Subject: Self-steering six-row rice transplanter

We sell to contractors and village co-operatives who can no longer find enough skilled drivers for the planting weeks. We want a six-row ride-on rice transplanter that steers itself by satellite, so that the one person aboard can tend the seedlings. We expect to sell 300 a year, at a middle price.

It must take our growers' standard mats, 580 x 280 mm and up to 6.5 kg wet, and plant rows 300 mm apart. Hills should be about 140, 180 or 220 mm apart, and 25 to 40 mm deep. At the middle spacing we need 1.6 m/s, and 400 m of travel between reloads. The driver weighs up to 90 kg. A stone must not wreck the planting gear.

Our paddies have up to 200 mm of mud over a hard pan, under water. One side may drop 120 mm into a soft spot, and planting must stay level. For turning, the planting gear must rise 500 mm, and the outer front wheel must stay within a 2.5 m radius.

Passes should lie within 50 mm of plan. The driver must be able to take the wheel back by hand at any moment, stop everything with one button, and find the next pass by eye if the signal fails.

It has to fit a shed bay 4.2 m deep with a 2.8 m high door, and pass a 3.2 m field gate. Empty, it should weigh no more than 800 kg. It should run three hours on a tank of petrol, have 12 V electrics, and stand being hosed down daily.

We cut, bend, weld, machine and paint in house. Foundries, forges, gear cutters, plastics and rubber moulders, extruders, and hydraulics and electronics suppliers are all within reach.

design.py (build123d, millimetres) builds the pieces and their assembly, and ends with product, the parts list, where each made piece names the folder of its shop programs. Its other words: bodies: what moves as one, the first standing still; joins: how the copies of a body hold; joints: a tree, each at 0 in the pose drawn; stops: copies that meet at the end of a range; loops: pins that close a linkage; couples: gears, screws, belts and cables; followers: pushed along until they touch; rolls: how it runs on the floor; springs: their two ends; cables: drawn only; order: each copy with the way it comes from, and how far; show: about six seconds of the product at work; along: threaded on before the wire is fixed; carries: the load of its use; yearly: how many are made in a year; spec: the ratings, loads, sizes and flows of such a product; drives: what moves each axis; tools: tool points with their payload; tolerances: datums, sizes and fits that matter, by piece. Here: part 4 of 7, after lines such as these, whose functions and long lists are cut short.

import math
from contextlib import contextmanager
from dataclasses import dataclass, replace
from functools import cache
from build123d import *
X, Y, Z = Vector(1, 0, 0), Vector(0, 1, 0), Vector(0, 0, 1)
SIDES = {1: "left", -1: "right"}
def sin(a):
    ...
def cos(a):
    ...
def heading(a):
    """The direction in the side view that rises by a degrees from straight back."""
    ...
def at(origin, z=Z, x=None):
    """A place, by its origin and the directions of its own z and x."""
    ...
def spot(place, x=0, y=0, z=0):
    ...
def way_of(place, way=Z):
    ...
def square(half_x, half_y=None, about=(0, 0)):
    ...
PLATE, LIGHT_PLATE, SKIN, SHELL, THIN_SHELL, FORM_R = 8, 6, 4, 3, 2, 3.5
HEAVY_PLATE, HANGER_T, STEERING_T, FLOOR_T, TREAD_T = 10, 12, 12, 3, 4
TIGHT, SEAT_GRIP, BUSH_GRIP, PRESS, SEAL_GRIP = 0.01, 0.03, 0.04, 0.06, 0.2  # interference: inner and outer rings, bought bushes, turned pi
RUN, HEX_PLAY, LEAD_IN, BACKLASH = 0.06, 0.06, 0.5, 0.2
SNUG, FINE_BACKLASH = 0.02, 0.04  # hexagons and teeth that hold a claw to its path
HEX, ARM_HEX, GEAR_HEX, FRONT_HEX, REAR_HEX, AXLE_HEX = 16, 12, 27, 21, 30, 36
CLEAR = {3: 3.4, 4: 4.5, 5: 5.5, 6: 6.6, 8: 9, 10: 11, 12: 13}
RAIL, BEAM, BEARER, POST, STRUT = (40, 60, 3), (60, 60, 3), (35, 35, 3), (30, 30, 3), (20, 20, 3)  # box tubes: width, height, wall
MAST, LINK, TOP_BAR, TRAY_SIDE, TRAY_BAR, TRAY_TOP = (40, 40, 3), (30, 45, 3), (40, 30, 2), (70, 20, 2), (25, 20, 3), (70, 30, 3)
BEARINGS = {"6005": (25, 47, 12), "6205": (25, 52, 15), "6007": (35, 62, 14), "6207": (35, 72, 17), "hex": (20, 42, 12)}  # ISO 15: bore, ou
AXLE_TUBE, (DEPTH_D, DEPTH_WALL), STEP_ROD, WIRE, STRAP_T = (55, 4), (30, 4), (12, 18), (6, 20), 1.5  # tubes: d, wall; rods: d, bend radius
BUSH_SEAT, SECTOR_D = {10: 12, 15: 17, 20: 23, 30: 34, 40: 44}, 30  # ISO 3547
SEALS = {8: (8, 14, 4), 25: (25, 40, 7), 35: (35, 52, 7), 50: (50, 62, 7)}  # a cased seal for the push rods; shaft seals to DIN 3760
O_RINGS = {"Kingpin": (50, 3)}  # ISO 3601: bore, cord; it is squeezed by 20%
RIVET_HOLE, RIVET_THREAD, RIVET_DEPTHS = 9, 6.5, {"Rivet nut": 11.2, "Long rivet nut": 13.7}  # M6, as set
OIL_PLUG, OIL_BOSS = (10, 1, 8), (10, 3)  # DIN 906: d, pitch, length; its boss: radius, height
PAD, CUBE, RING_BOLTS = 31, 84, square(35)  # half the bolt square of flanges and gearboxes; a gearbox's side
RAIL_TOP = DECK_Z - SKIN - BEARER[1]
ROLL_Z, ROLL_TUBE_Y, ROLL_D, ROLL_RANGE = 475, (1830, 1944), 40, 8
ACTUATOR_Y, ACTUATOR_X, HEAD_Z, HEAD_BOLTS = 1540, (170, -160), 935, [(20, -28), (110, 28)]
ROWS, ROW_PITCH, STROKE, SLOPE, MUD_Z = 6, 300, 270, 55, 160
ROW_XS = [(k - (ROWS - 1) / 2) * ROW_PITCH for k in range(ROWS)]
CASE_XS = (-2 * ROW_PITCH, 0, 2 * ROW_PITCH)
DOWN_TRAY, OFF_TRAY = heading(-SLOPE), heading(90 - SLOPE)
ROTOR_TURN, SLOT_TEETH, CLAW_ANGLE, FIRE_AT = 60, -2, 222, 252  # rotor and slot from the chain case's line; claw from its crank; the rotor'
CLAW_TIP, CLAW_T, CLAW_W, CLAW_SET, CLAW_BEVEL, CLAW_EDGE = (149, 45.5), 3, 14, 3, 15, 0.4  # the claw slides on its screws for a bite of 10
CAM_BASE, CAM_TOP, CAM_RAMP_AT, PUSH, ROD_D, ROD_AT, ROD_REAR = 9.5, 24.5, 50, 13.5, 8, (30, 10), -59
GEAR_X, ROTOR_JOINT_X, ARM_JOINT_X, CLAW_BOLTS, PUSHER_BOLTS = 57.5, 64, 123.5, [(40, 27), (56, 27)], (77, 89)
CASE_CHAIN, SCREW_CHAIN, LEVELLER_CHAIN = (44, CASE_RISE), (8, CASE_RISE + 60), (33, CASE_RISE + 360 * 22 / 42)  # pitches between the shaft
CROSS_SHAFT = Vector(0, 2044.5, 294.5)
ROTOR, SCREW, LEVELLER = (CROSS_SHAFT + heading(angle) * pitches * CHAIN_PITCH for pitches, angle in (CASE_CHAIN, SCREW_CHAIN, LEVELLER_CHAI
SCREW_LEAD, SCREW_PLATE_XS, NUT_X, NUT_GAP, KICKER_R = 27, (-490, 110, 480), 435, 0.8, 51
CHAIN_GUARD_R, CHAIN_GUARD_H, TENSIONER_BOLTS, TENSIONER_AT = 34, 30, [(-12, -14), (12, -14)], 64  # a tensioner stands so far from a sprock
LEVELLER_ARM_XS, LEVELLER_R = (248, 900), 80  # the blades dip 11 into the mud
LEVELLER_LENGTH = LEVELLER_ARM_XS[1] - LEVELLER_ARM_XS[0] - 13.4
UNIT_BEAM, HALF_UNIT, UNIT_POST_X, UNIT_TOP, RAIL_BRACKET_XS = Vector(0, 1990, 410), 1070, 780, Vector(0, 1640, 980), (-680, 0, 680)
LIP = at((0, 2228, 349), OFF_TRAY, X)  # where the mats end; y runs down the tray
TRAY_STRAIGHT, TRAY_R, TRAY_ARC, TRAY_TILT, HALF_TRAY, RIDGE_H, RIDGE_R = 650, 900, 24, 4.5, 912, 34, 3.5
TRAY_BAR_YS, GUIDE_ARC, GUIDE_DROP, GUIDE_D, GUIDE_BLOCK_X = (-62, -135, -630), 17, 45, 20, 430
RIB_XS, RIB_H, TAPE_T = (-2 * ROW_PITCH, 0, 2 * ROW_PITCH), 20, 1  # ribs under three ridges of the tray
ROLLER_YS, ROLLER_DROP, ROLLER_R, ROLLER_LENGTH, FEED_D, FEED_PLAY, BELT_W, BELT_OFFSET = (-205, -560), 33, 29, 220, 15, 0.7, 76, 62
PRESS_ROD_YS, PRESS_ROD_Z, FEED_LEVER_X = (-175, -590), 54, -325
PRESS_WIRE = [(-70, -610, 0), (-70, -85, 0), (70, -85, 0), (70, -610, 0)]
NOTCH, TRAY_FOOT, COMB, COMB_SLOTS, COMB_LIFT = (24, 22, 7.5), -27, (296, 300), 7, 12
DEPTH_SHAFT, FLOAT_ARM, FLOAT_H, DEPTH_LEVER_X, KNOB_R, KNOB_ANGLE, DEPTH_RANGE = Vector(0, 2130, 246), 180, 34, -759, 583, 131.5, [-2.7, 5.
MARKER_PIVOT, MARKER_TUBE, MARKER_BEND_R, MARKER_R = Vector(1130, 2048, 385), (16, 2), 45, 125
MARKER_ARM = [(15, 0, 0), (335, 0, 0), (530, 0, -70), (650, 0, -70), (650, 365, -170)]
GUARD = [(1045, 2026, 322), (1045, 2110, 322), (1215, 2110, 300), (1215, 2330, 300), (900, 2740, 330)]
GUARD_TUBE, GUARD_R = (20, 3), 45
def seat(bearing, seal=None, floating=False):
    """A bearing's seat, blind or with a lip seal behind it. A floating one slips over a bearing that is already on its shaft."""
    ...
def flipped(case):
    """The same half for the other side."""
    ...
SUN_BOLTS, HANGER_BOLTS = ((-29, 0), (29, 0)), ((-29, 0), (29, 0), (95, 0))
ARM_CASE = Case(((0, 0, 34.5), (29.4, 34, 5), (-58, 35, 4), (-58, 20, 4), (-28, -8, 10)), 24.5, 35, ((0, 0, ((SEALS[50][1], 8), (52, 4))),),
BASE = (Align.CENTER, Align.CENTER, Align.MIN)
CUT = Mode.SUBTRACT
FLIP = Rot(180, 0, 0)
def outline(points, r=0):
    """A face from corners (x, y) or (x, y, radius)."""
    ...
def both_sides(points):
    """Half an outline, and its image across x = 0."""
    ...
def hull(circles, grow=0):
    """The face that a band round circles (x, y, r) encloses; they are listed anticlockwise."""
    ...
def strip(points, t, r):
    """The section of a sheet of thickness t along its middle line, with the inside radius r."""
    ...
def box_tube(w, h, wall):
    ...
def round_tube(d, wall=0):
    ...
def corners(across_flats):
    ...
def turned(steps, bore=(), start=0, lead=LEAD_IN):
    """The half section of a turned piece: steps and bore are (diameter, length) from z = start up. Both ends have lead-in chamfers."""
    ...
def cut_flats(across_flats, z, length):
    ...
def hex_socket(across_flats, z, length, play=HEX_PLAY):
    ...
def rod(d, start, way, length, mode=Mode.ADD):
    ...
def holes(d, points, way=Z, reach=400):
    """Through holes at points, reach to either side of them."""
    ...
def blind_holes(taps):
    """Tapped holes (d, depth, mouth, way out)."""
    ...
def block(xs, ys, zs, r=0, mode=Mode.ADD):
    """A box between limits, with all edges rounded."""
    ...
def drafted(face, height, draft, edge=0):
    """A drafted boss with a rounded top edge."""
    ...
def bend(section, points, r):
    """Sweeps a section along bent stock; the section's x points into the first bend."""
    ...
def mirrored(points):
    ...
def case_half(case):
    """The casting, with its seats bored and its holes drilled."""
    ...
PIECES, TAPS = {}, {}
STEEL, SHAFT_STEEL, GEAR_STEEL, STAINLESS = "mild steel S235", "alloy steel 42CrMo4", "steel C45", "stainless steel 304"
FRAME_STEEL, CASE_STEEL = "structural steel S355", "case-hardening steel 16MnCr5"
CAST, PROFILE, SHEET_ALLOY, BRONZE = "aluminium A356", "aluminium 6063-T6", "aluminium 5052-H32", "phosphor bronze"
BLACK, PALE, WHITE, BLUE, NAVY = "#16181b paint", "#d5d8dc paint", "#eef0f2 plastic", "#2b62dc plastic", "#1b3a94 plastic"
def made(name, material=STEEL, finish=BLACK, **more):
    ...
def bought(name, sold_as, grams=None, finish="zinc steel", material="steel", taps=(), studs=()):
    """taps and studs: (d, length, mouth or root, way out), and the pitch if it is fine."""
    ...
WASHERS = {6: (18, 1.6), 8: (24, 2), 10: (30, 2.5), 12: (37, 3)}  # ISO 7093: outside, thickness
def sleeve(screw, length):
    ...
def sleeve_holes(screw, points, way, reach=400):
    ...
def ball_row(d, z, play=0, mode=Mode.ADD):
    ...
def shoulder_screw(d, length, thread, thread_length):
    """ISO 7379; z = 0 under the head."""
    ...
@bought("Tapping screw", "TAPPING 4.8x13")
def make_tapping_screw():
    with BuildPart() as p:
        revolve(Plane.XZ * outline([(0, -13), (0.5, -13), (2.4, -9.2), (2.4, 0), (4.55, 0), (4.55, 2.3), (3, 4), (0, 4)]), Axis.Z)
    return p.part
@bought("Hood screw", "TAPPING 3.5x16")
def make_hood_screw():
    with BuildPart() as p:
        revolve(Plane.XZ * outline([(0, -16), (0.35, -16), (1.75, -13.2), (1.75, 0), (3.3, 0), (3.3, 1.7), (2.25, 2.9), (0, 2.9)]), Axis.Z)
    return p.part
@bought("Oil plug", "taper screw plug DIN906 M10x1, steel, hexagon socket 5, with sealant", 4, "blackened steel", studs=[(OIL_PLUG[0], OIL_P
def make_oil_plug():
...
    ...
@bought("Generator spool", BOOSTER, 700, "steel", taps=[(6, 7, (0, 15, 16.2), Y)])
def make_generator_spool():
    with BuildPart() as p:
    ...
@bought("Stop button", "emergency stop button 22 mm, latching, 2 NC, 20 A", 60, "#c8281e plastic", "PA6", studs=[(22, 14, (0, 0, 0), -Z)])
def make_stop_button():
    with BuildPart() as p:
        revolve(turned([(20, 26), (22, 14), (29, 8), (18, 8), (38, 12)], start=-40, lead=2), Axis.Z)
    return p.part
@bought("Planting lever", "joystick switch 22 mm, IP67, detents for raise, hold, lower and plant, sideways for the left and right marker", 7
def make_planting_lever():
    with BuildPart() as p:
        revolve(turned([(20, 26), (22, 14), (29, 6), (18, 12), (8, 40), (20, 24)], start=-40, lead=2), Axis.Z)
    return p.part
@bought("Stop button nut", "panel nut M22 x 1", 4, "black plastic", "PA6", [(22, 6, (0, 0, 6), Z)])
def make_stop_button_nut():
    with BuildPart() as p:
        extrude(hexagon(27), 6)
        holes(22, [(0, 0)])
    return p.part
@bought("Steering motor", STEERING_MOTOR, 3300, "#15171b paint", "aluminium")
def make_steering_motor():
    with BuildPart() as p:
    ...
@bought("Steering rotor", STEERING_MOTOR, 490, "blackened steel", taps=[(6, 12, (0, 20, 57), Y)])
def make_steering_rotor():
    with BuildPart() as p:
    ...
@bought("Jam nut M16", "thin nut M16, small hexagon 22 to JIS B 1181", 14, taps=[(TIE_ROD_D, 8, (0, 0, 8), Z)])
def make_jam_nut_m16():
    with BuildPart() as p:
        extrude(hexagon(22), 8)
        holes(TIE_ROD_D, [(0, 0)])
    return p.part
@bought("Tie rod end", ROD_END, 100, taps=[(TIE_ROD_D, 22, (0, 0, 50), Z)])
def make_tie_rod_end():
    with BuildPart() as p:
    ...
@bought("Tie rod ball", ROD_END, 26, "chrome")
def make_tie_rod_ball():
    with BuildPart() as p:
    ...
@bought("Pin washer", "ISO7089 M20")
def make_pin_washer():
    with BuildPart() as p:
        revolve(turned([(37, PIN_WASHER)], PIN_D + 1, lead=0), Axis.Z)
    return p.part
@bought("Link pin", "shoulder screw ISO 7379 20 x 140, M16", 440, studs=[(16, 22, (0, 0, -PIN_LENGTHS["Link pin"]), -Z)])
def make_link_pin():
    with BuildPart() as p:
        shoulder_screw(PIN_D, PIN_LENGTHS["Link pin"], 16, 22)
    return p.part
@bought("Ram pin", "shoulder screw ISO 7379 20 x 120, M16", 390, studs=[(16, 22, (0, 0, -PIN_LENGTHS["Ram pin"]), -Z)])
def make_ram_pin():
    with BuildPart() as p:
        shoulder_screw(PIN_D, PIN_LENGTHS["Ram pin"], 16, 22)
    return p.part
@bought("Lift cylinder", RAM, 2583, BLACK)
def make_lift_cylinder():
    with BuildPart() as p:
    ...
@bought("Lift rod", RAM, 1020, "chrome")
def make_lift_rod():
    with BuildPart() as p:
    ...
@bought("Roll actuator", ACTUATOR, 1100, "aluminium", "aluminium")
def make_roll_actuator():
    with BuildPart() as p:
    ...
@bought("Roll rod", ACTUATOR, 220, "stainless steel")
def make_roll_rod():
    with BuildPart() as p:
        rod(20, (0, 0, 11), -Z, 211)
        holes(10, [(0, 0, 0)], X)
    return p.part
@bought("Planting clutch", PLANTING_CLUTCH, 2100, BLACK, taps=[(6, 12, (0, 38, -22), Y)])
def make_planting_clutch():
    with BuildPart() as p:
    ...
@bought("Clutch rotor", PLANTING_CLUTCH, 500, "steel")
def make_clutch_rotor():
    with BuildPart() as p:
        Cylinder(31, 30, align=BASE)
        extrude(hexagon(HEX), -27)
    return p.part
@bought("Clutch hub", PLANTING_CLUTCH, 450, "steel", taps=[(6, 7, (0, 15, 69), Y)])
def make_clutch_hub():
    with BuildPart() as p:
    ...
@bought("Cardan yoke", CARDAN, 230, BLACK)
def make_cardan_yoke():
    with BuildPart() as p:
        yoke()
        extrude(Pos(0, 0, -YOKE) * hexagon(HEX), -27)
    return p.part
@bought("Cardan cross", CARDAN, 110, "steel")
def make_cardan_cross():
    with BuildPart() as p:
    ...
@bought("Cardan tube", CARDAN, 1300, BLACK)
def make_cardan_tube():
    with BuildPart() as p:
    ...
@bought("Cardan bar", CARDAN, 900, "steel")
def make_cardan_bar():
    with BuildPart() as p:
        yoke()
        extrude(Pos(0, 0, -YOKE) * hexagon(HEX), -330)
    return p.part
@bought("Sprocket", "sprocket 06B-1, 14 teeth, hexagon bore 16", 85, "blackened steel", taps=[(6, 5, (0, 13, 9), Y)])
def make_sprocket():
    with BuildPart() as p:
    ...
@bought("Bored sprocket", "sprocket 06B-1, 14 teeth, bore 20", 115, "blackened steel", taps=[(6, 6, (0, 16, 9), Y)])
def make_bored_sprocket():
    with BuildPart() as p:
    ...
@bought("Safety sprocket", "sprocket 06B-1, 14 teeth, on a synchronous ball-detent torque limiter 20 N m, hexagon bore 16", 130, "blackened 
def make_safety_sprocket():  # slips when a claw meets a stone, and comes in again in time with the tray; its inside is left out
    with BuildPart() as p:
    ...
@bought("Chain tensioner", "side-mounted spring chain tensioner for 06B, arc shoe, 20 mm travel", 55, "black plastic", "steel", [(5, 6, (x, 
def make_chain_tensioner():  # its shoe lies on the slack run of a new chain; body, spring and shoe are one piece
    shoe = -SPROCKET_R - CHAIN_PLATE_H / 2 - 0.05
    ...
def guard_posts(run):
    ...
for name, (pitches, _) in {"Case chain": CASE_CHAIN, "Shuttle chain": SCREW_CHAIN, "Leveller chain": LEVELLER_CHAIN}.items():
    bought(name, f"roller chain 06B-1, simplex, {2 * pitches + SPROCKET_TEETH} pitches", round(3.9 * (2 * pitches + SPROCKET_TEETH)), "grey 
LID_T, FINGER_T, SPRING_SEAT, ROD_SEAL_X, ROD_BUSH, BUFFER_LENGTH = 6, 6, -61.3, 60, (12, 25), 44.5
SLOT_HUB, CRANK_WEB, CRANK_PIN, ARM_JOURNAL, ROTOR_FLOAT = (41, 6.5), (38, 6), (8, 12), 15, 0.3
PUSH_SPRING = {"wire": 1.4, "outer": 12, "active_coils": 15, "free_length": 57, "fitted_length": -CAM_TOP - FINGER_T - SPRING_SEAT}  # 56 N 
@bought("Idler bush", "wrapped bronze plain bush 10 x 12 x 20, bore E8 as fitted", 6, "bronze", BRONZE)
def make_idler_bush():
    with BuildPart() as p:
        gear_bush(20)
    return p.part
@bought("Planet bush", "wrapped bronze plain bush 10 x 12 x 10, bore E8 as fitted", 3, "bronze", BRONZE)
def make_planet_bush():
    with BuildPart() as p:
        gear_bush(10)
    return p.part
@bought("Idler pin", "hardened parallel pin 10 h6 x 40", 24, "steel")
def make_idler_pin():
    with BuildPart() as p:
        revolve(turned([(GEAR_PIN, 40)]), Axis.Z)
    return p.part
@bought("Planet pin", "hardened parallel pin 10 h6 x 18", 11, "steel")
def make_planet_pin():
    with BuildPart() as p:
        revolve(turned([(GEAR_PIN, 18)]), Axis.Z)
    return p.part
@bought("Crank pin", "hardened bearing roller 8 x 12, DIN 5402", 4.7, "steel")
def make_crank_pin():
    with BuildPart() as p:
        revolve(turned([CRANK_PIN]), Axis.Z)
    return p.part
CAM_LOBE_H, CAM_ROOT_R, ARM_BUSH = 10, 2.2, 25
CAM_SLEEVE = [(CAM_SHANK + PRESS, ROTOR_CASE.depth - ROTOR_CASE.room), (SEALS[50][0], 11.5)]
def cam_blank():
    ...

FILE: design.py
def snail(side):
    """The follower drops off the step on +x, rests over the base, climbs one arc, and stays cocked from before the mat to the mud."""
    on = lambda r, a, about=Vector(): about + Vector(cos(a), side * sin(a)) * r
    root, crest = X * (CAM_BASE + CAM_ROOT_R), CAM_RAMP_AT + 180
    undercut = math.degrees(math.acos(CAM_ROOT_R / (CAM_TOP - root.X)))
    arcs = [[on(CAM_BASE, -a) for a in (0, CAM_RAMP_AT / 2, CAM_RAMP_AT)],
            [on((CAM_TOP + CAM_BASE) / 2, a - crest, on((CAM_TOP - CAM_BASE) / 2, -crest)) for a in (180, 90, 0)],
            [on(CAM_TOP, -a) for a in (crest, crest / 2 + 180, 360)],
            [on(CAM_ROOT_R, a, root) for a in (undercut, 135, 180)]]
    return Face(Wire([*(Edge.make_three_point_arc(*arc) for arc in arcs), Edge.make_line(X * CAM_TOP, arcs[-1][0])]))


def cam_sleeve(side):
    add(cam_blank())
    with BuildSketch(Plane.XY.offset(sum(h for _, h in CAM_SLEEVE))) as waste:
        Circle(2 * CAM_TOP)
        add(snail(side), mode=CUT)
    extrude(waste.sketch, CAM_LOBE_H, dir=Z, mode=CUT)


@made("Left cam sleeve", CASE_STEEL, "steel")
def make_left_cam_sleeve():
    with BuildPart() as p:
        cam_sleeve(1)
    return p.part


@made("Right cam sleeve", CASE_STEEL, "steel")
def make_right_cam_sleeve():
    with BuildPart() as p:
        cam_sleeve(-1)
    return p.part


@bought("Arm bush", "wrapped bronze plain bush 15 x 17 x 25", 10, "bronze", BRONZE)
def make_arm_bush():
    with BuildPart() as p:
        revolve(turned([(BUSH_SEAT[ARM_JOURNAL] + BUSH_GRIP, ARM_BUSH)], ARM_JOURNAL + BUSH_GRIP, lead=0.3), Axis.Z)  # the bore closes as it is pressed in
    return p.part


CLAW_SEAT, CLAW_ROW = CLAW_TIP[1] - CLAW_T / 2, ROW_PITCH / 2 - ARM_JOINT_X


def planting_arm(side):
    case_half(ARM_CASE if side > 0 else flipped(ARM_CASE))
    split(bisect_by=Plane((0, side * CLAW_SEAT, 0), z_dir=-Y * side))
    for d, start in ((ROD_BUSH[0], CAM_TOP), (SEALS[ROD_D][1], ROD_SEAL_X)):
        rod(d, (start, side * ROD_AT[0], ROD_AT[1]), X, 50, CUT)
    blind_holes([(5, 12, (x, side * CLAW_SEAT, z), Y * side) for x, z in CLAW_BOLTS])


@made("Left planting arm", CAST, "#2a4fb0 paint")
def make_left_planting_arm():
    with BuildPart() as p:
        planting_arm(1)
    return p.part


@made("Right planting arm", CAST, "#2a4fb0 paint")
def make_right_planting_arm():
    with BuildPart() as p:
        planting_arm(-1)
    return p.part


@bought("Rod bush", "sintered bronze bush 8 x 12 x 25, bore E7 as fitted", 11, "bronze", "bronze")
def make_rod_bush():
    with BuildPart() as p:
        revolve(turned([(ROD_BUSH[0] + BUSH_GRIP, ROD_BUSH[1])], ROD_D + RUN, lead=0.3), Axis.Z)
    return p.part


@bought("Rod buffer", "polyester elastomer tube 12 x 8, 63 Shore D, cut to length", 3.4, "black plastic", "TPU")
def make_rod_buffer():  # stops the fired rod before the follower meets the cam's base
    with BuildPart() as p:
        extrude(round_tube(12, 2.1), BUFFER_LENGTH)
    return p.part


@made("Arm lid", FRAME_STEEL, "zinc steel")
def make_arm_lid():
    """x points along the crank."""
    turn = Rot(0, 0, -CLAW_ANGLE)
    with BuildPart() as p:
        extrude([turn * face for face in (hull(ARM_CASE.rooms, ARM_CASE.wall), *(hull([(x, y, 9), (0.8 * x, 0.8 * y, 9)]) for x, y in ARM_CASE.bolts))], LID_T / 2, both=True)
        hex_socket(ARM_HEX, -LID_T, 2 * LID_T, SNUG)
        holes(CLEAR[5], [spot(turn, *q) for q in ARM_CASE.bolts])
    return p.part


@made("Claw", "stainless spring steel 301", "stainless steel")
def make_claw(sharp=True):
    row, tip, half = CLAW_ROW, CLAW_TIP[0], CLAW_W / 2
    with BuildPart() as p:
        extrude(outline([(30, -34, 3), (68, -34, 8), (100, row - half, 8), (tip, row - half), (tip, row - 4.5), (tip - 35, row - 2.5, 2), (tip - 35, row + 2.5, 2),
                         (tip, row + 4.5), (tip, row + half), (86, row + half, 12), (52, -20, 5), (30, -20, 3)]), CLAW_T / 2, both=True)
        extrude([hull([(x + s * CLAW_SET, -z, CLEAR[5] / 2) for s in SIDES]) for x, z in CLAW_BOLTS], CLAW_T, both=True, mode=CUT)
        for s in SIDES if sharp else ():  # the tines are ground from both faces
            extrude(Plane.XZ * outline([(tip, s * CLAW_EDGE / 2), (tip, s * CLAW_T), (tip - 10 * cos(CLAW_BEVEL), s * (CLAW_EDGE / 2 + 10 * sin(CLAW_BEVEL)))]), 50, both=True, mode=CUT)
    return p.part


@made("Pusher", STAINLESS, "stainless steel")
def make_pusher():
    row, y, end = CLAW_ROW, -ROD_AT[1], CLAW_TIP[0] - PUSH
    rear, front = PUSHER_BOLTS[0] - 6, PUSHER_BOLTS[1] + 6
    with BuildPart() as p:
        extrude(outline([(rear, y - 6, 2), (front, y - 6, 4), (front + 4, row - 6, 5), (end, row - 6, 2), (end, row + 6, 2), (front - 10, row + 6, 8), (rear, y + 6, 3)]), 1, both=True)
        holes(CLEAR[4], [(x, y) for x in PUSHER_BOLTS])
    return p.part


ROD_FLAT = (PUSHER_BOLTS[0] - 7, PUSHER_BOLTS[1] + 6, 3)  # from, to, off the axis


@made("Push rod", STAINLESS, "stainless steel")
def make_push_rod():
    start, end, flat = ROD_FLAT
    with BuildPart() as p:
        extrude(Pos(0, 0, ROD_REAR) * round_tube(ROD_D), end - ROD_REAR)
        block((flat, ROD_D), (-ROD_D, ROD_D), (start, end), mode=CUT)
        holes(4, [(0, 0, z) for z in PUSHER_BOLTS], X)
    return p.part


@made("Cam follower", GEAR_STEEL, "steel")
def make_cam_follower():
    """Its leg passes beside the cam. Only its toe rides on it, and ends on the cam's centre line."""
    x, lid = ROD_AT[0], 0.4 - ROD_AT[1]
    with BuildPart() as p:
        extrude(outline([(-9, lid, 3), (x + 7.5, lid, 3), (x + 7.5, 7.5, 3), (x - 6, 7.5, 2), (x - 6, 3, 1), (0, 3, 1), (0, 13.4), (-9, 13.4, 2)]), FINGER_T / 2, both=True)
        holes(ROD_D - PRESS, [(x, 0)])
    return p.part


@made("Push spring", "spring steel", "blackened steel")
def make_push_spring():
    with BuildPart() as p:
        extrude(round_tube(PUSH_SPRING["outer"], PUSH_SPRING["wire"]), PUSH_SPRING["fitted_length"])
    return p.part


# ---------------------------------------------------------------- Frame of the planting unit
UNIT_FRONT, UNIT_REAR, UNIT_UNDER, UNIT_OVER = UNIT_BEAM.Y - BEAM[0] / 2, UNIT_BEAM.Y + BEAM[0] / 2, UNIT_BEAM.Z - BEAM[1] / 2, UNIT_BEAM.Z + BEAM[1] / 2
POST_RUN = Vector(0, UNIT_TOP.Y - UNIT_BEAM.Y, UNIT_TOP.Z - TOP_BAR[1] / 2 - UNIT_OVER)
RAIL_SCREWS, BLOCK_SCREW_XS = [(-13, -92), (13, -92)], (-11, 11)
BLOCK_SCREWS = [(s * GUIDE_BLOCK_X + x, 0) for s in SIDES for x in BLOCK_SCREW_XS]


def case_place(x, side=1):
    """On the planting shaft, z to that side, x toward the rotors."""
    return at(CROSS_SHAFT + X * x, X * side, heading(CASE_CHAIN[1]))


def on_arc(a):
    """In the tray's coordinates: on its floor, a degrees round the curve at its top."""
    return Pos(0, -TRAY_STRAIGHT, -TRAY_R) * Rot(a, 0, 0) * Pos(0, 0, TRAY_R)


GUIDE = spot(LIP * on_arc(GUIDE_ARC), z=-GUIDE_DROP)


@made("Unit beam")
def make_unit_beam():
    with BuildPart() as p:
        extrude(box_tube(*BEAM), HALF_UNIT, both=True)
        holes(RIVET_HOLE, [(0, BEAM[1] / 2, TILT_X + z) for _, z in TILT_BOLTS], Y, 5)
    return p.part


@made("Unit post", finish=PALE)
def make_unit_post():
    with BuildPart() as p:
        leaning(POST, POST_RUN.Y, POST_RUN.Z)
    return p.part


@made("Unit top bar", finish=PALE)
def make_unit_top_bar():
    with BuildPart() as p:
        extrude(box_tube(*TOP_BAR), UNIT_POST_X + 35, both=True)
        sleeve_holes(6, [(0, 0, x) for x, _ in BLOCK_SCREWS], Y)
    return p.part


@made("Top bar sleeve", finish=PALE)
def make_top_bar_sleeve():
    with BuildPart() as p:
        sleeve(6, TOP_BAR[1])
    return p.part


@made("Headstock")
def make_headstock():
    with BuildPart() as p:
        extrude(outline(both_sides([(110, UNIT_UNDER + 8 - ROLL_Z, 6), (110, UNIT_OVER - ROLL_Z, 10), (40, 45, 20)])), 10)
        holes(ROLL_D + 0.2, [(0, 0)])
    return p.part


@made("Roll shaft", "structural steel S355", "steel")
def make_roll_shaft():
    length = ROLL_TUBE_Y[1] - ROLL_TUBE_Y[0] + 4.4
    with BuildPart() as p:
        revolve(turned([(ROLL_D, length), (54, UNIT_FRONT - ROLL_TUBE_Y[1] - 12.2), (ROLL_D, 9)], start=-2.2), Axis.Z)
        blind_holes([(12, 26, (0, 0, -2.2), -Z)])
    return p.part


@made("Roll cap", finish="zinc steel")
def make_roll_cap():
    with BuildPart() as p:
        extrude(round_tube(56), LIGHT_PLATE)
        holes(CLEAR[12], [(0, 0)])
    return p.part


@made("Roll peg", finish=PALE)
def make_roll_peg():
    with BuildPart() as p:
        extrude(round_tube(20), UNIT_TOP.Y - TOP_BAR[0] / 2 - ACTUATOR_Y - 10.15)
        blind_holes([(8, 16, (0, 0, 0), -Z)])
    return p.part


KEEPER_BOLTS = [(-48, 2), (-28, 2)]


@made("Shaft keeper", finish="zinc steel")
def make_shaft_keeper():  # hooks under the depth shaft
    r = DEPTH_D / 2 + 0.2
    with BuildPart() as p:
        extrude(outline([(-59, 13, 6), (-r, 13, 4), (-r, -r, 12), (22, -r, 3), (22, -r - 9, 5), (-24, -r - 9, 12), (-59, -6, 6)]), LIGHT_PLATE)
        holes(CLEAR[6], KEEPER_BOLTS)
    return p.part


@made("Case hanger", FRAME_STEEL)
def make_case_hanger():
    y, z = DEPTH_SHAFT.Y, DEPTH_SHAFT.Z
    with BuildPart() as p:
        extrude(outline([(UNIT_FRONT + 5, UNIT_UNDER), (UNIT_REAR - 5, UNIT_UNDER), (y - 75, z + 98, 30), (y + 32, z + 70, 12), (y + 32, z - 20, 6), (y - 35, z - 20, 6), (y - 70, z - 6, 12), (y - 140, z + 20, 15)]), LIGHT_PLATE)
        holes(36, [(CROSS_SHAFT.Y, CROSS_SHAFT.Z)])
        extrude(hull([(y, z - drop, DEPTH_D / 2 + 0.3) for drop in (0, 40)]), LIGHT_PLATE, mode=CUT)
        holes(6, [(y + a, z + b) for a, b in KEEPER_BOLTS])
        holes(CLEAR[5], [(q.Y, q.Z) for q in (spot(case_place(0), *bolt) for bolt in HANGER_BOLTS)])
    return p.part


@made("Gearbox hanger")
def make_gearbox_hanger():
    y, z = CROSS_SHAFT.Y, CROSS_SHAFT.Z
    with BuildPart() as p:
        extrude(outline([(UNIT_FRONT + 5, UNIT_UNDER), (UNIT_REAR - 5, UNIT_UNDER), (y + 43, z + 43, 12), (y + 43, z - 43, 10), (y - 43, z - 43, 10)]), PLATE)
        holes(36, [(y, z)])
        holes(8, square(PAD, about=(y, z)))
    return p.part


@made("Screw bracket")
def make_screw_bracket():
    with BuildPart() as p:
        extrude(outline([(UNIT_REAR, UNIT_UNDER + 5), (UNIT_REAR, UNIT_OVER - 10), (SCREW.Y + 23, SCREW.Z + 20, 15), (SCREW.Y + 23, SCREW.Z - 23, 18), (SCREW.Y - 18, SCREW.Z - 23, 15)]), 10)
        holes(BUSH_SEAT[20], [(SCREW.Y, SCREW.Z)])
    return p.part


@made("Leveller arm")
def make_leveller_arm():
    with BuildPart() as p:
        extrude(outline([(UNIT_FRONT, UNIT_OVER - 5), (UNIT_FRONT, UNIT_UNDER + 5), (LEVELLER.Y - 2, LEVELLER.Z - 32, 18), (LEVELLER.Y - 32, LEVELLER.Z + 2, 18)]), 10)
        holes(BUSH_SEAT[20], [(LEVELLER.Y, LEVELLER.Z)])
    return p.part


def chain_plate(run, end, stem):
    """Carries a driven shaft's bush, and closes the back of its chain's guard."""
    place = Pos(CROSS_SHAFT.Y, CROSS_SHAFT.Z) * Rot(0, 0, run[1])
    extrude([hull([(q.Y, q.Z, CHAIN_GUARD_R) for q in (CROSS_SHAFT, end)]), outline(stem)], HEAVY_PLATE, dir=Z)
    holes(BUSH_SEAT[20], [(end.Y, end.Z)])
    holes(22, [place.position])
    holes(6, [spot(place, *q) for q in guard_posts(run)])
    return place


@made("Shuttle chain plate")
def make_shuttle_chain_plate():
    with BuildPart() as p:
        chain_plate(SCREW_CHAIN, SCREW, [(UNIT_REAR, UNIT_UNDER + 5), (UNIT_REAR, UNIT_OVER - 10), (SCREW.Y + 15, SCREW.Z + 25), (SCREW.Y - 18, SCREW.Z - 23)])
    return p.part


@made("Leveller chain plate")
def make_leveller_chain_plate():
    with BuildPart() as p:
        place = chain_plate(LEVELLER_CHAIN, LEVELLER, [(UNIT_FRONT, UNIT_OVER - 5), (UNIT_FRONT, UNIT_UNDER - 25), (UNIT_FRONT - 35, LEVELLER.Z + 50), (UNIT_FRONT - 110, LEVELLER.Z + 40)])
        holes(CLEAR[5], [spot(place, TENSIONER_AT + x, y) for x, y in TENSIONER_BOLTS])
    return p.part


LEVELLER_SHAFT_XS = (LEVELLER_ARM_XS[0] - CHAIN_GUARD_H + 2, LEVELLER_ARM_XS[1] + 15)


@made("Leveller shaft", finish="zinc steel")
def make_leveller_shaft():
    with BuildPart() as p:
        extrude(round_tube(20), LEVELLER_SHAFT_XS[1] - LEVELLER_SHAFT_XS[0])
    return p.part


def leveller_section():
    with BuildSketch() as s:
        Circle(16)
        with PolarLocations(LEVELLER_R / 2, 6):
            SlotOverall(LEVELLER_R, 5)
        Circle(10.1, mode=CUT)
    return s.sketch.face()


@made("Levelling roller", PROFILE, "#4a4a48 paint")
def make_levelling_roller():
    with BuildPart() as p:
        extrude(leveller_section(), LEVELLER_LENGTH)
        for z in (30, LEVELLER_LENGTH - 30):
            rod(6, (0, 0, z), Y, 17, CUT)
    return p.part


@made("Rail bracket")
def make_rail_bracket():
    z, end = UNIT_OVER + HEAVY_PLATE / 2, spot(LIP, 0, -60, -29 - HEAVY_PLATE / 2)
    knee = end - DOWN_TRAY * (z - end.Z) / sin(SLOPE)
    with BuildPart() as p:
        extrude(Plane.YZ * strip([(UNIT_FRONT + 10, z), (knee.Y, z), (end.Y, end.Z)], HEAVY_PLATE, 16), 27, both=True)
        holes(6, [spot(LIP, *q) for q in RAIL_SCREWS], OFF_TRAY, 40)
    return p.part


TRACK = (-49.3 + TAPE_T, -23.05 - TAPE_T)  # the corner of the rail in which the tray slides
RAIL_SECTION = [(3, 24), (0, 24), (0, 0), (TRAY_FOOT + 2, 0), (TRAY_FOOT + 2, -3.5), (TRACK[0], -3.5), TRACK, (-110, TRACK[1]), (-110, -29), (-44, -29), (-44, -8), (-14, -8), (3, -6)]


@made("Lower rail", PROFILE, "aluminium")
def make_lower_rail():
    with BuildPart() as p:
        extrude(Plane.YZ * outline(RAIL_SECTION), HALF_UNIT, both=True)
        extrude([outline(square(NOTCH[0] / 2, NOTCH[1], (x, 0)), NOTCH[2]) for x in ROW_XS], 40, both=True, mode=CUT)
        holes(CLEAR[6], [(x + a, b) for x in RAIL_BRACKET_XS for a, b in RAIL_SCREWS])
    return p.part


@bought("Slide tape", "self-adhesive nylon wear tape 45 x 1", 110, "black plastic", "PA66")
def make_slide_tape():
    with BuildPart() as p:
        y, z = TRACK
        extrude(Plane.YZ * outline([(y, z), (y, z + 18), (y - TAPE_T, z + 18), (y - TAPE_T, z + TAPE_T), (y - 28, z + TAPE_T), (y - 28, z)]), HALF_UNIT, both=True)
    return p.part


@made("Guide block", "acetal (POM)", "black plastic")
def make_guide_block():
    z = GUIDE.Z - UNIT_TOP.Z - TOP_BAR[1] / 2
    with BuildPart() as p:
        Box(40, 40, round(z + 18), align=BASE)
        holes(GUIDE_D + 0.25, [(0, GUIDE.Y - UNIT_TOP.Y, z)], X)
        blind_holes([(6, 20, (x, 0, 0), -Z) for x in BLOCK_SCREW_XS])
    return p.part


SHUTTLE = "self-reversing lead screw 20 x 27, stroke 270, with follower nut"
SCREW_ENDS = (SCREW_PLATE_XS[0] - 1.7, SCREW_PLATE_XS[-1] + 11.7)

@bought("Shuttle screw", SHUTTLE, 2300, "steel", taps=[(10, 22, (0, 0, z), Z * s) for z, s in zip(SCREW_ENDS, (-1, 1))])
def make_shuttle_screw():
    with BuildPart() as p:
        revolve(turned([(20, SCREW_ENDS[1] - SCREW_ENDS[0])], start=SCREW_ENDS[0]), Axis.Z)
        blind_holes(TAPS["Shuttle screw"])
    return p.part


@bought("Shuttle nut", SHUTTLE, 380, "bronze", "bronze")
def make_shuttle_nut():
    with BuildPart() as p:
        Box(30, 30, 10.2)
        for s in SIDES:
            rod(44, (0, 0, s * 5.1), Z * s, 8)
        Cylinder(14, 2 * (SCREW_PLATE_XS[-1] - NUT_X - NUT_GAP))
        holes(20 + RUN, [(0, 0)])
    return p.part


@made("Feed kicker", finish="zinc steel")
def make_feed_kicker():
    with BuildPart() as p:
        extrude(hull([(0, 0, 18), (KICKER_R, 0, 6)]), 5, both=True)
        holes(20.2, [(0, 0)])
        rod(6, (0, 0, 0), -X, 20, CUT)
    return p.part


@made("Rear guard", FRAME_STEEL, PALE)
def make_rear_guard():
    with BuildPart() as p:
        bend(round_tube(*GUARD_TUBE), both_sides(GUARD), GUARD_R)
    return p.part


# ---------------------------------------------------------------- Floats and depth setting
FLOAT_PLAN = both_sides([(200, -460, 70), (210, -200, 50), (72, -140, 50), (66, 60, 40)])  # about its pivot
FLOAT_SCREWS, FLOAT_SWING, FLOAT_ARM_X, FLOAT_PIN, FLOAT_WASHER = [(2, -70), (2, 30)], [-7.5, 6], -44, 12.2, 1.6  # a float lies level, and can tip either way, at every depth
FLOAT_BOW, DEPTH_NOTCHES, KNOB_PILOT, DEPTH_ENDS = (130, 8), 7, (12, 4), {1: CASE_XS[-1] + 55, -1: DEPTH_LEVER_X - 10}
FLOAT_TOP = MUD_Z + FLOAT_H - DEPTH_SHAFT.Z


def float_body(inset):
    plan = Face(outline(FLOAT_PLAN).outer_wire().offset_2d(-inset)) if inset else outline(FLOAT_PLAN)
    length, rise = FLOAT_BOW
    with BuildPart() as p:
        add(drafted(plan, FLOAT_H / 2 - inset, 5))
        mirror(about=Plane.XY)
        sole, bow = inset - FLOAT_H / 2, FLOAT_PLAN[0][1] + length
        extrude(Plane.YZ * outline([(bow - 2 * length, sole + 2 * rise), (bow, sole, 600 - inset), (100, sole), (100, -FLOAT_H), (bow - 2 * length, -FLOAT_H)]), 250, both=True, mode=CUT)
        fillet([e for face in p.faces() if abs(face.normal_at().Z) < 0.5 for e in face.edges() if min(abs(v.Z) for v in e.vertices()) > 0.5], 8 - inset)
    return p.part


@made("Float", "HDPE", "#1c2c58 plastic")
def make_float():
    with BuildPart() as p:
        add(float_body(0))
        add(float_body(5), mode=CUT)
        for q in FLOAT_SCREWS:
            rod(RIVET_HOLE, q, Z, FLOAT_H, CUT)
    return p.part


@made("Float bracket", FRAME_STEEL)
def make_float_bracket():
    x, (low, high) = FLOAT_ARM_X + HEAVY_PLATE + 0.15, (FLOAT_ARM * sin(a) + math.copysign(DEPTH_D / 2, a) for a in FLOAT_SWING)
    with BuildPart() as p:
        extrude(Plane.XZ * strip([(x + 1.5, 60), (x + 1.5, FLOAT_TOP + 1.5), (20, FLOAT_TOP + 1.5)], 3, 6), 250, both=True)
        extrude(Plane.YZ * outline([(42, FLOAT_TOP - 1), (42, -30), (12, 16, 10), (-FLOAT_ARM + 35, high + 11, 10), (-FLOAT_ARM - 12, high + 11, 3), (-FLOAT_ARM - 12, FLOAT_TOP - 1)]), 60, both=True, mode=Mode.INTERSECT)
        extrude(Plane.YZ * outline(square(37, (high - low) / 2, (-FLOAT_ARM - 19, (high + low) / 2)), 10), 60, both=True, mode=CUT)  # a fork round the depth shaft
        holes(8.2, [(0, 0, 0)], X)
        holes(CLEAR[6], FLOAT_SCREWS)
    return p.part


@bought("Float pin", "shoulder screw ISO 7379 10 x 12, M8", 23, studs=[(8, 13, (0, 0, -FLOAT_PIN), -Z)])
def make_float_pin():
    with BuildPart() as p:
        shoulder_screw(10, FLOAT_PIN, 8, 13)
    return p.part


@bought("Float washer", "small washer ISO 7092 M10", 2.1)
def make_float_washer():
    with BuildPart() as p:
        revolve(turned([(18, FLOAT_WASHER)], 10.5), Axis.Z)
    return p.part


TILT_SENSOR, TILT_BOLTS, TILT_X = (30, 76, 22), [(0, -50), (0, 50)], -250


@bought("Tilt sensor", "two-axis inclinometer, CAN, 12 V 0.5 W, IP69K", 110, "black plastic", "PBT-GF30")
def make_tilt_sensor():  # one levels the unit; against it, the one on the middle float tells the lift how deep the unit rides
    with BuildPart() as p:
        block(*((-v / 2, v / 2) for v in TILT_SENSOR[:2]), (0, TILT_SENSOR[2]), 2)
        extrude(outline(square(TILT_SENSOR[0] / 2, 58), 5), 3)
        holes(CLEAR[6], TILT_BOLTS)
    return p.part


@made("Float arm")
def make_float_arm():
    with BuildPart() as p:
        extrude(hull([(0, 0, DEPTH_D / 2 + 8), (FLOAT_ARM, 0, 13)]), HEAVY_PLATE)
        holes(DEPTH_D + 0.2, [(0, 0)])
        holes(10.2, [(FLOAT_ARM, 0)])
    return p.part


@made("Depth shaft", FRAME_STEEL)
def make_depth_shaft():
    with BuildPart() as p:
        extrude(round_tube(DEPTH_D, DEPTH_WALL), DEPTH_ENDS[1] - DEPTH_ENDS[-1])
    return p.part


@bought("Tube plug", "ribbed end plug for tube 30 x 4, PE", 5, "black plastic", "LDPE")
def make_tube_plug():
    with BuildPart() as p:
        revolve(turned([(DEPTH_D - 2 * DEPTH_WALL + PRESS, 14), (DEPTH_D, 4)], [(16, 14), (0, 4)], -14), Axis.Z)
    return p.part


@made("Depth collar")
def make_depth_collar():
    with BuildPart() as p:
        extrude(round_tube(DEPTH_D + 14, 6.9), LIGHT_PLATE)
    return p.part


@made("Depth lever", FRAME_STEEL)
def make_depth_lever():
    elbow = (-205, 62)
    with BuildPart() as p:
        extrude([hull([(0, 0, 25), (*elbow, 20)]), strip([(0, 0), elbow, *((r * cos(KNOB_ANGLE), r * sin(KNOB_ANGLE)) for r in (413, KNOB_R + 90))], 30, 5)], PLATE, dir=Z)
        holes(DEPTH_D + 0.2, [(0, 0)])
        holes(8, [(KNOB_R * cos(KNOB_ANGLE), KNOB_R * sin(KNOB_ANGLE))])
    return p.part


@made("Depth quadrant", finish=PALE)
def make_depth_quadrant():
    low, high = DEPTH_RANGE
    with BuildPart() as p:
        with BuildSketch():
            add(outline([(-432, 365), (-266, 389), (-332, 487), (-385, 477), (-458, 402)], 10))
            SlotArc(Edge.make_circle(KNOB_R, start_angle=KNOB_ANGLE + low, end_angle=KNOB_ANGLE + high), 8.5, mode=CUT)
            with PolarLocations(KNOB_R, DEPTH_NOTCHES, KNOB_ANGLE + low, high - low, endpoint=True):  # the knob's pilot sits in one: 4 mm of depth each
                Circle(KNOB_PILOT[0] / 2 + 0.15, mode=CUT)
        extrude(amount=LIGHT_PLATE)
    return p.part


@bought("Depth knob", "lobed clamping knob 40 with steel pilot 12 x 4 and stud M8 x 12", 35, "black plastic", "PA6", studs=[(8, 12, (0, 0, -KNOB_PILOT[1]), -Z)])
def make_depth_knob():
    with BuildPart() as p:
        revolve(turned([(8, 12), KNOB_PILOT, (20, 12), (40, 13)], start=-16, lead=1), Axis.Z)
        with PolarLocations(23, 6):
            Hole(7)
    return p.part


# ---------------------------------------------------------------- Seedling tray
SHEET = Rot(-TRAY_TILT, 0, 0)  # the tray's coordinates in those of its formed sheet
TRAY_BARS = [*(Pos(0, y, 0) for y in TRAY_BAR_YS), on_arc(TRAY_ARC - 1.5) * Pos(0, 0, -0.04)]
TOP_RAIL = on_arc(TRAY_ARC + 2.6) * Rot(-COMB_LIFT, 0, 0)
TRAY_SCREWS = [(0, y) for y in TRAY_BAR_YS[::2]]
BELT_XS = [x + s * BELT_OFFSET for x in ROW_XS for s in (-1, 1)]
BELT_WINDOW = [(*q, 4) for q in square(BELT_W / 2 + 0.3, (ROLLER_YS[0] - ROLLER_YS[1]) / 2 + 22, (0, sum(ROLLER_YS) / 2 * cos(TRAY_TILT)))]
SIDE_BOLTS, COMB_SCREWS = [(-260, 6), (-505, 6)], [(-74, 0), (74, 0)]
INNER_X = HALF_TRAY - LIGHT_PLATE


def lane_line(beyond=0):
    """The middle line of a lane's sheet, from ridge to ridge. It is 283 clear, for the standard mat of 280 x 580."""
    half, top = ROW_PITCH / 2, RIDGE_H - SHELL / 2
    return both_sides([(0.1 - half - beyond, top), (5 - half, top), (7 - half, -SHELL / 2)])


def along_tray(section, beyond=0):
    """Draws a section down the tray's straight and round its curve."""
    face = SHEET * Pos(0, -TRAY_STRAIGHT, 0) * (Plane.XZ * section)
    extrude(face, TRAY_STRAIGHT + beyond, dir=way_of(SHEET, Y))
    revolve(face, Axis(spot(SHEET, 0, -TRAY_STRAIGHT, -TRAY_R), X), TRAY_ARC + 1 + math.degrees(beyond / TRAY_R))


@made("Tray sheet", "ASA", "#dcdad2 plastic")
def make_tray_sheet():
    with BuildPart() as p:
        along_tray(strip(lane_line(), SHELL, RIDGE_R))
        block((-HALF_TRAY, HALF_TRAY), (TRAY_FOOT, (SHEET * on_arc(TRAY_ARC)).position.Y), (-200, 200), mode=Mode.INTERSECT)
        extrude([Pos(s * BELT_OFFSET, 0) * outline(BELT_WINDOW) for s in SIDES], 200, both=True, mode=CUT)
        holes(7, [spot(SHEET, *q) for q in TRAY_SCREWS])
    return p.part


SIDE_BEND_R, SIDE_ARC = TRAY_R + TRAY_SIDE[0] / 2 - 23, TRAY_ARC + 2
SIDE_LINE = [(0, -50, SIDE_BEND_R - TRAY_R), (0, -TRAY_STRAIGHT - SIDE_BEND_R * math.tan(math.radians(SIDE_ARC / 2)), SIDE_BEND_R - TRAY_R), tuple(spot(on_arc(SIDE_ARC), 0, -55, SIDE_BEND_R - TRAY_R))]


@made("Tray side", PROFILE, "#2f55b4 paint")
def make_tray_side():
    with BuildPart() as p:
        bend(box_tube(*TRAY_SIDE), SIDE_LINE, SIDE_BEND_R)
        sleeve_holes(6, [(0, *q) for q in SIDE_BOLTS], X)
    return p.part


@made("Tray sleeve", PROFILE, "aluminium")
def make_tray_sleeve():
    with BuildPart() as p:
        sleeve(6, TRAY_SIDE[1])
    return p.part


@made("Tray bar", PROFILE, "aluminium")
def make_tray_bar():
    with BuildPart() as p:
        extrude(box_tube(*TRAY_BAR), HALF_TRAY, both=True)
        for x in ROW_XS:
            rod(3.8, (0, 0, x), Y, 20, CUT)
    return p.part


@made("Top rail", PROFILE, "aluminium")
def make_top_rail():
    with BuildPart() as p:
        extrude(box_tube(*TRAY_TOP), HALF_TRAY, both=True)
        for x in ROW_XS:
            for a, _ in COMB_SCREWS:
                rod(3.8, (0, 0, x + a), Y, 20, CUT)
    return p.part


@made("Comb", "PP", NAVY)
def make_comb():
    width, length = COMB
    pitch = width / (COMB_SLOTS + 1)
    with BuildPart() as p:
        with BuildSketch():
            add(outline(both_sides([(width / 2, 25, 5), (width / 2, 25 - length, 22)])))
            with Locations((0, -length / 2 - 12)), GridLocations(pitch, 0, COMB_SLOTS, 1):
                SlotOverall(length - 104, 20, rotation=90, mode=CUT)
        extrude(amount=SHELL)
        with BuildSketch(Plane.XY.offset(SHELL)):
            with Locations((0, 25 - length / 2)), GridLocations(pitch, 0, COMB_SLOTS + 1, 1):
                SlotOverall(length - 16, 2.6, rotation=90)
            with Locations((0, -55), (0, -25)):  # cross ribs
                Rectangle(width - pitch, 2.6)
        extrude(amount=10, taper=1.5)
        holes(6, COMB_SCREWS)
    return p.part


@made("Roller plate", SHEET_ALLOY, "aluminium")
def make_roller_plate():
    (low, high), top = PRESS_ROD_YS, PRESS_ROD_Z + 13
    with BuildPart() as p:
        extrude(outline([(low + 15, -55), (high - 15, -55), (high - 15, top), (high + 15, top), (high + 45, 22), (low - 45, 22), (low - 15, top), (low + 15, top)], 10), LIGHT_PLATE / 2, both=True)
        holes(BUSH_SEAT[FEED_D], [(y, -ROLLER_DROP) for y in ROLLER_YS])
        holes(6, SIDE_BOLTS)
        holes(CLEAR[6], [(y, PRESS_ROD_Z) for y in PRESS_ROD_YS])
    return p.part


@made("Tray rib", SHEET_ALLOY, "aluminium")
def make_tray_rib():  # stands in a ridge, and carries the feed shafts and the guide bar
    under, arc = -SHELL - TRAY_BAR[1], TRAY_ARC - 0.5
    flat = lambda place, points: [(*tuple(spot(place, 0, y, z))[1:], *r) for y, z, *r in points]
    edge = lambda z: [(-TRAY_STRAIGHT - (TRAY_R + z) * math.tan(math.radians(arc / 2)), z, TRAY_R + z), *flat(on_arc(arc), [(-40, z)])]
    eyes = [*((Pos(0, y, 0), ROLLER_DROP, BUSH_SEAT[FEED_D]) for y in ROLLER_YS), (on_arc(GUIDE_ARC), GUIDE_DROP, GUIDE_D + 0.2)]
    with BuildPart() as p:
        with BuildSketch():
            add(outline([(TRAY_BAR_YS[0] + 6, RIB_H, 5), *edge(RIB_H), *edge(under)[::-1], (TRAY_BAR_YS[1], under), (TRAY_BAR_YS[1], -15), (TRAY_BAR_YS[0] + 6, -15)]))
            for place, drop, d in eyes:
                add(outline(flat(place, [(-45, -15), (-16, -drop - 18, 12), (16, -drop - 18, 12), (45, -15)])))
                add(hull(flat(place, [(0, -drop, d / 2)])), mode=CUT)
            for place in TRAY_BARS:
                add(outline(flat(place, square(TRAY_BAR[0] / 2 + 0.15, 20, (0, -SHELL - 20)))), mode=CUT)
            add(outline(flat(TOP_RAIL, square(TRAY_TOP[0] / 2, 60))), mode=CUT)
        extrude(amount=LIGHT_PLATE / 2, both=True)
    return p.part


def tapped_bar(d, half, tap):
    extrude(round_tube(d), half, both=True)
    blind_holes([(tap, 2 * tap + 2, (0, 0, s * half), Z * s) for s in SIDES])


@made("Guide bar", "aluminium 6061-T6", "aluminium")
def make_guide_bar():
    with BuildPart() as p:
        tapped_bar(GUIDE_D, RIB_XS[-1] + LIGHT_PLATE / 2, 8)
    return p.part


@made("Feed shaft", STAINLESS, "stainless steel")
def make_feed_shaft():
    with BuildPart() as p:
        tapped_bar(FEED_D, HALF_TRAY + FEED_PLAY, 6)
    return p.part


@made("Press rod", finish=PALE)
def make_press_rod():
    with BuildPart() as p:
        tapped_bar(12, INNER_X, 6)
    return p.part


@made("Press wire", finish="zinc steel")
def make_press_wire():
    with BuildPart() as p:
        bend(round_tube(WIRE[0]), PRESS_WIRE, WIRE[1])
    return p.part


def feed_section():
    with BuildSketch() as s:
        Circle(ROLLER_R)
        Circle(ROLLER_R - 2.5, mode=CUT)
        Circle(12)
        for a in (45, 135):
            Rectangle(2 * ROLLER_R - 2, 2, rotation=a)
        Circle(FEED_D / 2 + 0.1, mode=CUT)
    return s.sketch.face()


@made("Feed roller", PROFILE, "aluminium")
def make_feed_roller():
    with BuildPart() as p:
        extrude(feed_section(), ROLLER_LENGTH / 2, both=True)
        rod(6, (0, 0, 0), Y, ROLLER_R + 1, CUT)
    return p.part


@bought("Feed belt", "endless cleated flat belt 76 x 890", 260, "black rubber", "rubber")
def make_feed_belt():
    span = ROLLER_YS[0] - ROLLER_YS[1]
    wheels = [(-span, 0, ROLLER_R), (0, 0, ROLLER_R)]
    with BuildPart() as p:
        with BuildSketch():
            add(hull(wheels, 3))
            with Locations((-span / 2, 0)), GridLocations(span / 8, 2 * ROLLER_R + 8, 8, 2):
                Rectangle(5, 6)
            add(hull(wheels), mode=CUT)
        extrude(amount=BELT_W / 2, both=True)
    return p.part


FREEWHEEL = "one-way clutch ball bearing CSK15, 15 x 35 x 11, 17 N m"


@bought("Freewheel inner ring", FREEWHEEL, 20, "steel")
def make_freewheel_inner_ring():
    with BuildPart() as p:
        revolve(turned([(22, 11)], FEED_D + 0.03, -5.5, lead=0), Axis.Z)
        ball_row(22, 0)
    return p.part


@bought("Freewheel outer ring", FREEWHEEL, 40, "steel")
def make_freewheel_outer_ring():
    with BuildPart() as p:
        revolve(turned([(35, 11)], 22.1, -5.5, lead=0), Axis.Z)
        ball_row(22, 0, 0.05, CUT)
    return p.part


@made("Feed lever", finish="zinc steel")
def make_feed_lever():  # its tail's weight brings it back until the heel meets a tray bar
    heel = ROLLER_DROP - SHELL - TRAY_BAR[1]
    with BuildPart() as p:
        extrude(outline([(-85, -62, 12), (-95, -28, 12), (-18, 25, 18), (18, 25, 16), (32, heel, 5), (70, heel), (70, heel - 12, 3), (52, -16, 5), (86, -38, 5), (78, -51, 5), (14, -25, 20), (-25, -25, 20)]), 5, both=True)
        holes(35 - SEAT_GRIP, [(0, 0)])
    return p.part


@made("Shuttle fork", SHEET_ALLOY, "aluminium")
def make_shuttle_fork():
    _, y, z = spot(LIP.inverse(), *SCREW)
    bar, top = TRAY_BAR_YS[1], -SHELL - TRAY_BAR[1]
    with BuildPart() as p:
        extrude(outline([(bar - 12, top), (bar + 12, top), (bar + 12, top - 22, 10), (y + 27, z + 35, 10), (y + 27, z - 20, 4), (y + 15.1, z - 20, 2), (y + 15.1, z + 15.1), (y - 15.1, z + 15.1),
                         (y - 15.1, z - 20, 2), (y - 27, z - 20, 4), (bar - 12, z + 30, 10)]), 5, both=True)
    return p.part


# ---------------------------------------------------------------- Line markers
MARKER_MOTOR, MARKER_BOLTS = "worm gear motor 12 V 40 W, 8 rpm, 20 N m, with potentiometer", [(32 * cos(a), 32 * sin(a)) for a in (30, 150, 270)]


@made("Marker plate", FRAME_STEEL)
def make_marker_plate():
    with BuildPart() as p:
        extrude(outline([(-115, 48), (48, 48), (48, -48), (-60, -105), (-115, -105)], 14), LIGHT_PLATE / 2, both=True)
        holes(24, [(0, 0)])
        holes(CLEAR[6], MARKER_BOLTS)
    return p.part


@bought("Marker motor", MARKER_MOTOR, 1400, BLACK, "aluminium", [(6, 14, (x, y, 0), -Z) for x, y in MARKER_BOLTS])
def make_marker_motor():
    with BuildPart() as p:
        add(drafted(round_tube(84), 40, 2, 6))
        rod(26, (-35, 42, 22), X, 70)
        rod(48, (0, 42, 30), Z, 85)
        rod(16.1, (0, 0, 0), Z, 32, CUT)
        blind_holes(TAPS["Marker motor"])
    return p.part

@bought("Marker spindle", MARKER_MOTOR, 110, "steel", taps=[(6, 14, (0, 0, 40), Z)])
def make_marker_spindle():
    with BuildPart() as p:
        revolve(turned([(16, 47.3), (corners(ARM_HEX), 24.5)], start=-31.8), Axis.Z)
        cut_flats(ARM_HEX, 15.5, 25)
        blind_holes(TAPS["Marker spindle"])
    return p.part


@made("Marker hub", finish=PALE)
def make_marker_hub():
    with BuildPart() as p:
        Box(30, 30, 25)
        hex_socket(ARM_HEX, -15, 30)
    return p.part


@made("Left marker arm", finish=PALE)
def make_left_marker_arm():
    with BuildPart() as p:
        bend(round_tube(*MARKER_TUBE), MARKER_ARM, MARKER_BEND_R)
    return p.part


@made("Right marker arm", finish=PALE)
def make_right_marker_arm():
    with BuildPart() as p:
        bend(round_tube(*MARKER_TUBE), mirrored(MARKER_ARM), MARKER_BEND_R)
    return p.part


@made("Marker tip")
def make_marker_tip():
    with BuildPart() as p:
        block((-10, 25), (-10, 10), (-15, 15))
        holes(8, [(0, 0, 0)], X)
    return p.part


@made("Marker wheel", "PP", "#3a1c1e plastic")
def make_marker_wheel():
    rim = MARKER_R - 24
    with BuildPart() as p:
        revolve(Plane.XZ * outline([(rim - 2, 0), (rim + 2, 0), (rim + 1.6, 13), (rim - 1.6, 13)]), Axis.Z)
        revolve(Plane.XZ * outline([(5.1, 0), (9, 0), (8.7, 10), (5.25, 10)]), Axis.Z)
        extrude([Rot(0, 0, a) * outline(square((rim - 7) / 2, 1.8, ((rim + 7) / 2, 0))) for a in range(0, 360, 90)], 9, taper=1.5)
        extrude([Rot(0, 0, a) * outline(square(12, 2, (rim + 12, 0))) for a in range(0, 360, 45)], 24, taper=1.5)
        mirror(about=Plane.XY)
    return p.part


# ================================================================ Assembly: every copy with its place, body, joins and step
PLACES, BODIES, JOINS, JOINTS, LOOPS, COUPLES, FOLLOWERS, SPRINGS, STOPS = {}, {"chassis": []}, [], [], [], [], [], [], []
ORDER = []
BENCH = [(ORDER, "chassis")]  # the group being built, and the body that its pieces go on
HOME = Location()


def listed(v):
    return [round(c, 6) for c in v]


def coming(way, travel):
    return {"path": [listed(move) for move in way]} if isinstance(way, list) else {"from": listed(way), "travel": travel}


def new_copy(name, place, on=None, **joins):
    PLACES.setdefault(name, []).append(place)
    copy = f"{name}-{len(PLACES[name])}"
    BODIES.setdefault(on or BENCH[-1][1], []).append(copy)
    for kind, others in joins.items():
        JOINS.extend([copy, other, kind] for other in ([others] if isinstance(others, str) else others))
    return copy


def step(names, way, travel=60):
    BENCH[-1][0].append({"put": list(names), **({"in_place": way} if isinstance(way, str) else coming(way, travel))})


def fit(name, place, way=None, travel=60, on=None, **joins):
    """Puts a copy in its place. It comes along its own z, unless a way is given."""
    copy = new_copy(name, place, on, **joins)
    step([copy], way_of(place) if way is None else way, travel)
    return copy


def fit_all(name, place, points, travel=40, on=None, way=None, **joins):
    """A copy at each point of a face."""
    return [fit(name, place * Pos(*q), way, travel, on, **joins) for q in points]


@contextmanager
def group(name, way, travel=300, on=None):
    BENCH.append(([], on or BENCH[-1][1]))
    yield
    steps, _ = BENCH.pop()
    BENCH[-1][0].append({"group": name, "steps": steps})
    step(["@" + name], way, travel)


@contextmanager
def carried_by(body):
    BENCH.append((BENCH[-1][0], body))
    yield
    BENCH.pop()


def screws(d, length, place, points=((0, 0),), on=None, kind="Screw", travel=0, way=None):
    """All go in with thread lock; where they pass through plastics, as a dry patch."""
    name = f"{kind} M{d}x{length}"
    bought(name, f"{dict(Screw='ISO4762', Button='ISO7380', Set='ISO4026')[kind.split()[0]]} M{d}x{length}")
    return fit_all(name, place, points, travel or length + 2, on, way)


def buttons(length, place, points, on=None, travel=0):
    return screws(6, length, place, points, on, "Button screw", travel)


def panel_screws(length, place, points, on=None):
    """Their flanges spread the load on plastics."""
    name = f"Panel screw M6x{length}"
    bought(name, f"flanged button screw ISO 7380-2 M6 x {length}, nylon patch thread lock", round(1.7 + 0.18 * length, 1), studs=[(6, length, (0, 0, 0), -Z)])
    return fit_all(name, place, points, length + 2, on)


def rivet_nuts(place, points, wall, name="Rivet nut", on=None):
    depth = RIVET_DEPTHS[name]
    bought(name, f"flush-head knurled steel rivet nut M6, grip {'0.5 to 3' if name == 'Rivet nut' else '3 to 5.5'}", round(0.3 * depth, 1), taps=[(6, RIVET_THREAD, (0, 0, RIVET_THREAD - depth), Z)])
    return fit_all(name, place, points, 18, on, crimp=wall)


def o_ring(name, place, on=None):
    """Stretched over its shaft into the groove."""
    bought(f"{name} O-ring", "ORING {}x{}".format(*O_RINGS[name]))
    fit(f"{name} O-ring", place, "opened", on=on)


def lip_seal(d, place, way, housing):
    bought(f"Seal {d}", "rotary shaft seal {} x {} x {}, type AS, NBR".format(*SEALS[d]) if d > ROD_D else "rod seal with wiper lip {} x {} x {}, NBR in a press-in steel case".format(*SEALS[d]), 14 if d > ROD_D else 1, "black rubber", "rubber NBR")
    fit(f"Seal {d}", place, way, 30, press=housing)


def set_screw(place, z, r, length=6, on=None, way=Y, travel=0):
    """A set screw whose tip bears on a shaft of radius r."""
    return screws(6, length, place * at(Z * z + way * (r + length), way), on=on, kind="Set screw", travel=travel)


def nuts(d, place, points=((0, 0),), on=None, way=None):
    bought(f"Lock nut M{d}", f"ISO7040 M{d}")
    return fit_all(f"Lock nut M{d}", place, points, 2 * d, on, way)


def end_screw(d, place, on=None, travel=0):
    """A large washer and a screw in a shaft's end."""
    outside, thick = WASHERS[d]
    bought(f"Washer M{d}", f"large washer ISO 7093 M{d}", round(0.0055 * outside ** 2 * thick, 1))
    fit(f"Washer M{d}", place, travel=15, on=on)
    screws(d, {6: 12, 8: 16, 10: 20, 12: 25}[d], place * Pos(0, 0, thick), on=on, travel=travel)


def bearing(size, place, turning, housing=(), shaft=()):
    """Pressed into its housing, or onto its shaft if it floats. The seat's mouth is at place, and z runs into it. Gives the inner ring."""
    for ring, grams in (("inner", 25), ("outer", 55)):
        if size == "hex":
            bought(f"Bearing hex {ring}", "sealed ball bearing with hexagon bore 16 x 42 x 12", grams, "steel")
        elif size in ("6007", "6207"):
            bought(f"Bearing {size} {ring}", "ball bearing {}, {} x {} x {}".format(size, *BEARINGS[size]), grams * (2 if size == "6007" else 3.6), "steel")
        else:
            bought(f"Bearing {size} {ring}", f"BEARING {size}")
    rings = new_copy(f"Bearing {size} inner", place, turning, press=shaft), new_copy(f"Bearing {size} outer", place, press=housing)
    step(rings, way_of(place) * (1 if shaft else -1), 120 if shaft else 30)
    return rings[0]


def bearing_in(bores):
    return next(size for size in BEARINGS for floating in (False, True) if seat(size, floating=floating)[0] == bores[0])


def floating_bearings(case, place, turning, shafts):
    for (x, y, bores), body, shaft in zip(case.seats, turning, shafts):
        bearing(bearing_in(bores), place * Pos(x, y, case.room), body, shaft=shaft)


def seated(name, case, place, turning=()):
    """A case half with its seals and plugs, and the bearings of the bodies that are named. Gives the half and the inner rings."""
    half = fit(name, place)
    for x, y, bores in case.seats:
        d = BEARINGS[bearing_in(bores)][0]
        if d in SEALS and bores[1] == (SEALS[d][1], 8):
            lip_seal(d, place * Pos(x, y, case.room + bores[0][1] + 1), -way_of(place), half)
    rings = [bearing(bearing_in(bores), place * Pos(x, y, case.room), body, half) for (x, y, bores), body in zip(case.seats, turning)]
    fit_all("Oil plug", place * Pos(0, 0, case.room + case.wall + OIL_BOSS[1]), case.plugs, 12)
    return half, rings


def dowels(case, place, half):
    fit_all("Dowel", place * Pos(0, 0, 10) * FLIP, [(x, -y) for x, y in case.dowels], 15, press=half)


def joint(name, on, point, axis, limits=None, kind="hinge", **more):
    """The body that it moves has the joint's name."""
    JOINTS.append({"name": name, "type": kind, "on": on, "moves": name, "at": listed(point), "axis": listed(axis), **({"range": limits} if limits else {}), **more})


def loop(first, second, point, axis, **more):
    LOOPS.append({"between": [first, second], "at": listed(point), "axis": listed(axis), **more})


def couple(follows, drive, between, ratio=None, **more):
    COUPLES.append({"follows": follows, "drive": drive, "between": between, **({"ratio": ratio} if ratio else {}), **more})


def meshed(angle, teeth, mate, centre, mate_centre):
    """The angle at which a mate meshes with a gear that stands at angle."""
    line = math.degrees(math.atan2(mate_centre[1] - centre[1], mate_centre[0] - centre[0]))
    return line + 180 + 180 / mate - (angle - line) * teeth / mate


def across(x=0, y=0, z=0):
    """For a plate drawn in the side view, or a shaft across the machine."""
    return at((x, y, z), X, Y)


def outboard(side, x, thick):
    """Where a plate starts that lies outside x on that side."""
    return x if side > 0 else -x - thick


def copies(name, shape):
    return [place * shape for place in PLACES[name]]


def lay_floor(name, side, bearers):
    left, right, front, rear = FLOORS[name]
    fit(name, Pos(side * (left + right) / 2, (front + rear) / 2, RAIL_TOP + BEARER[0] - FLOOR_T), weld=bearers)
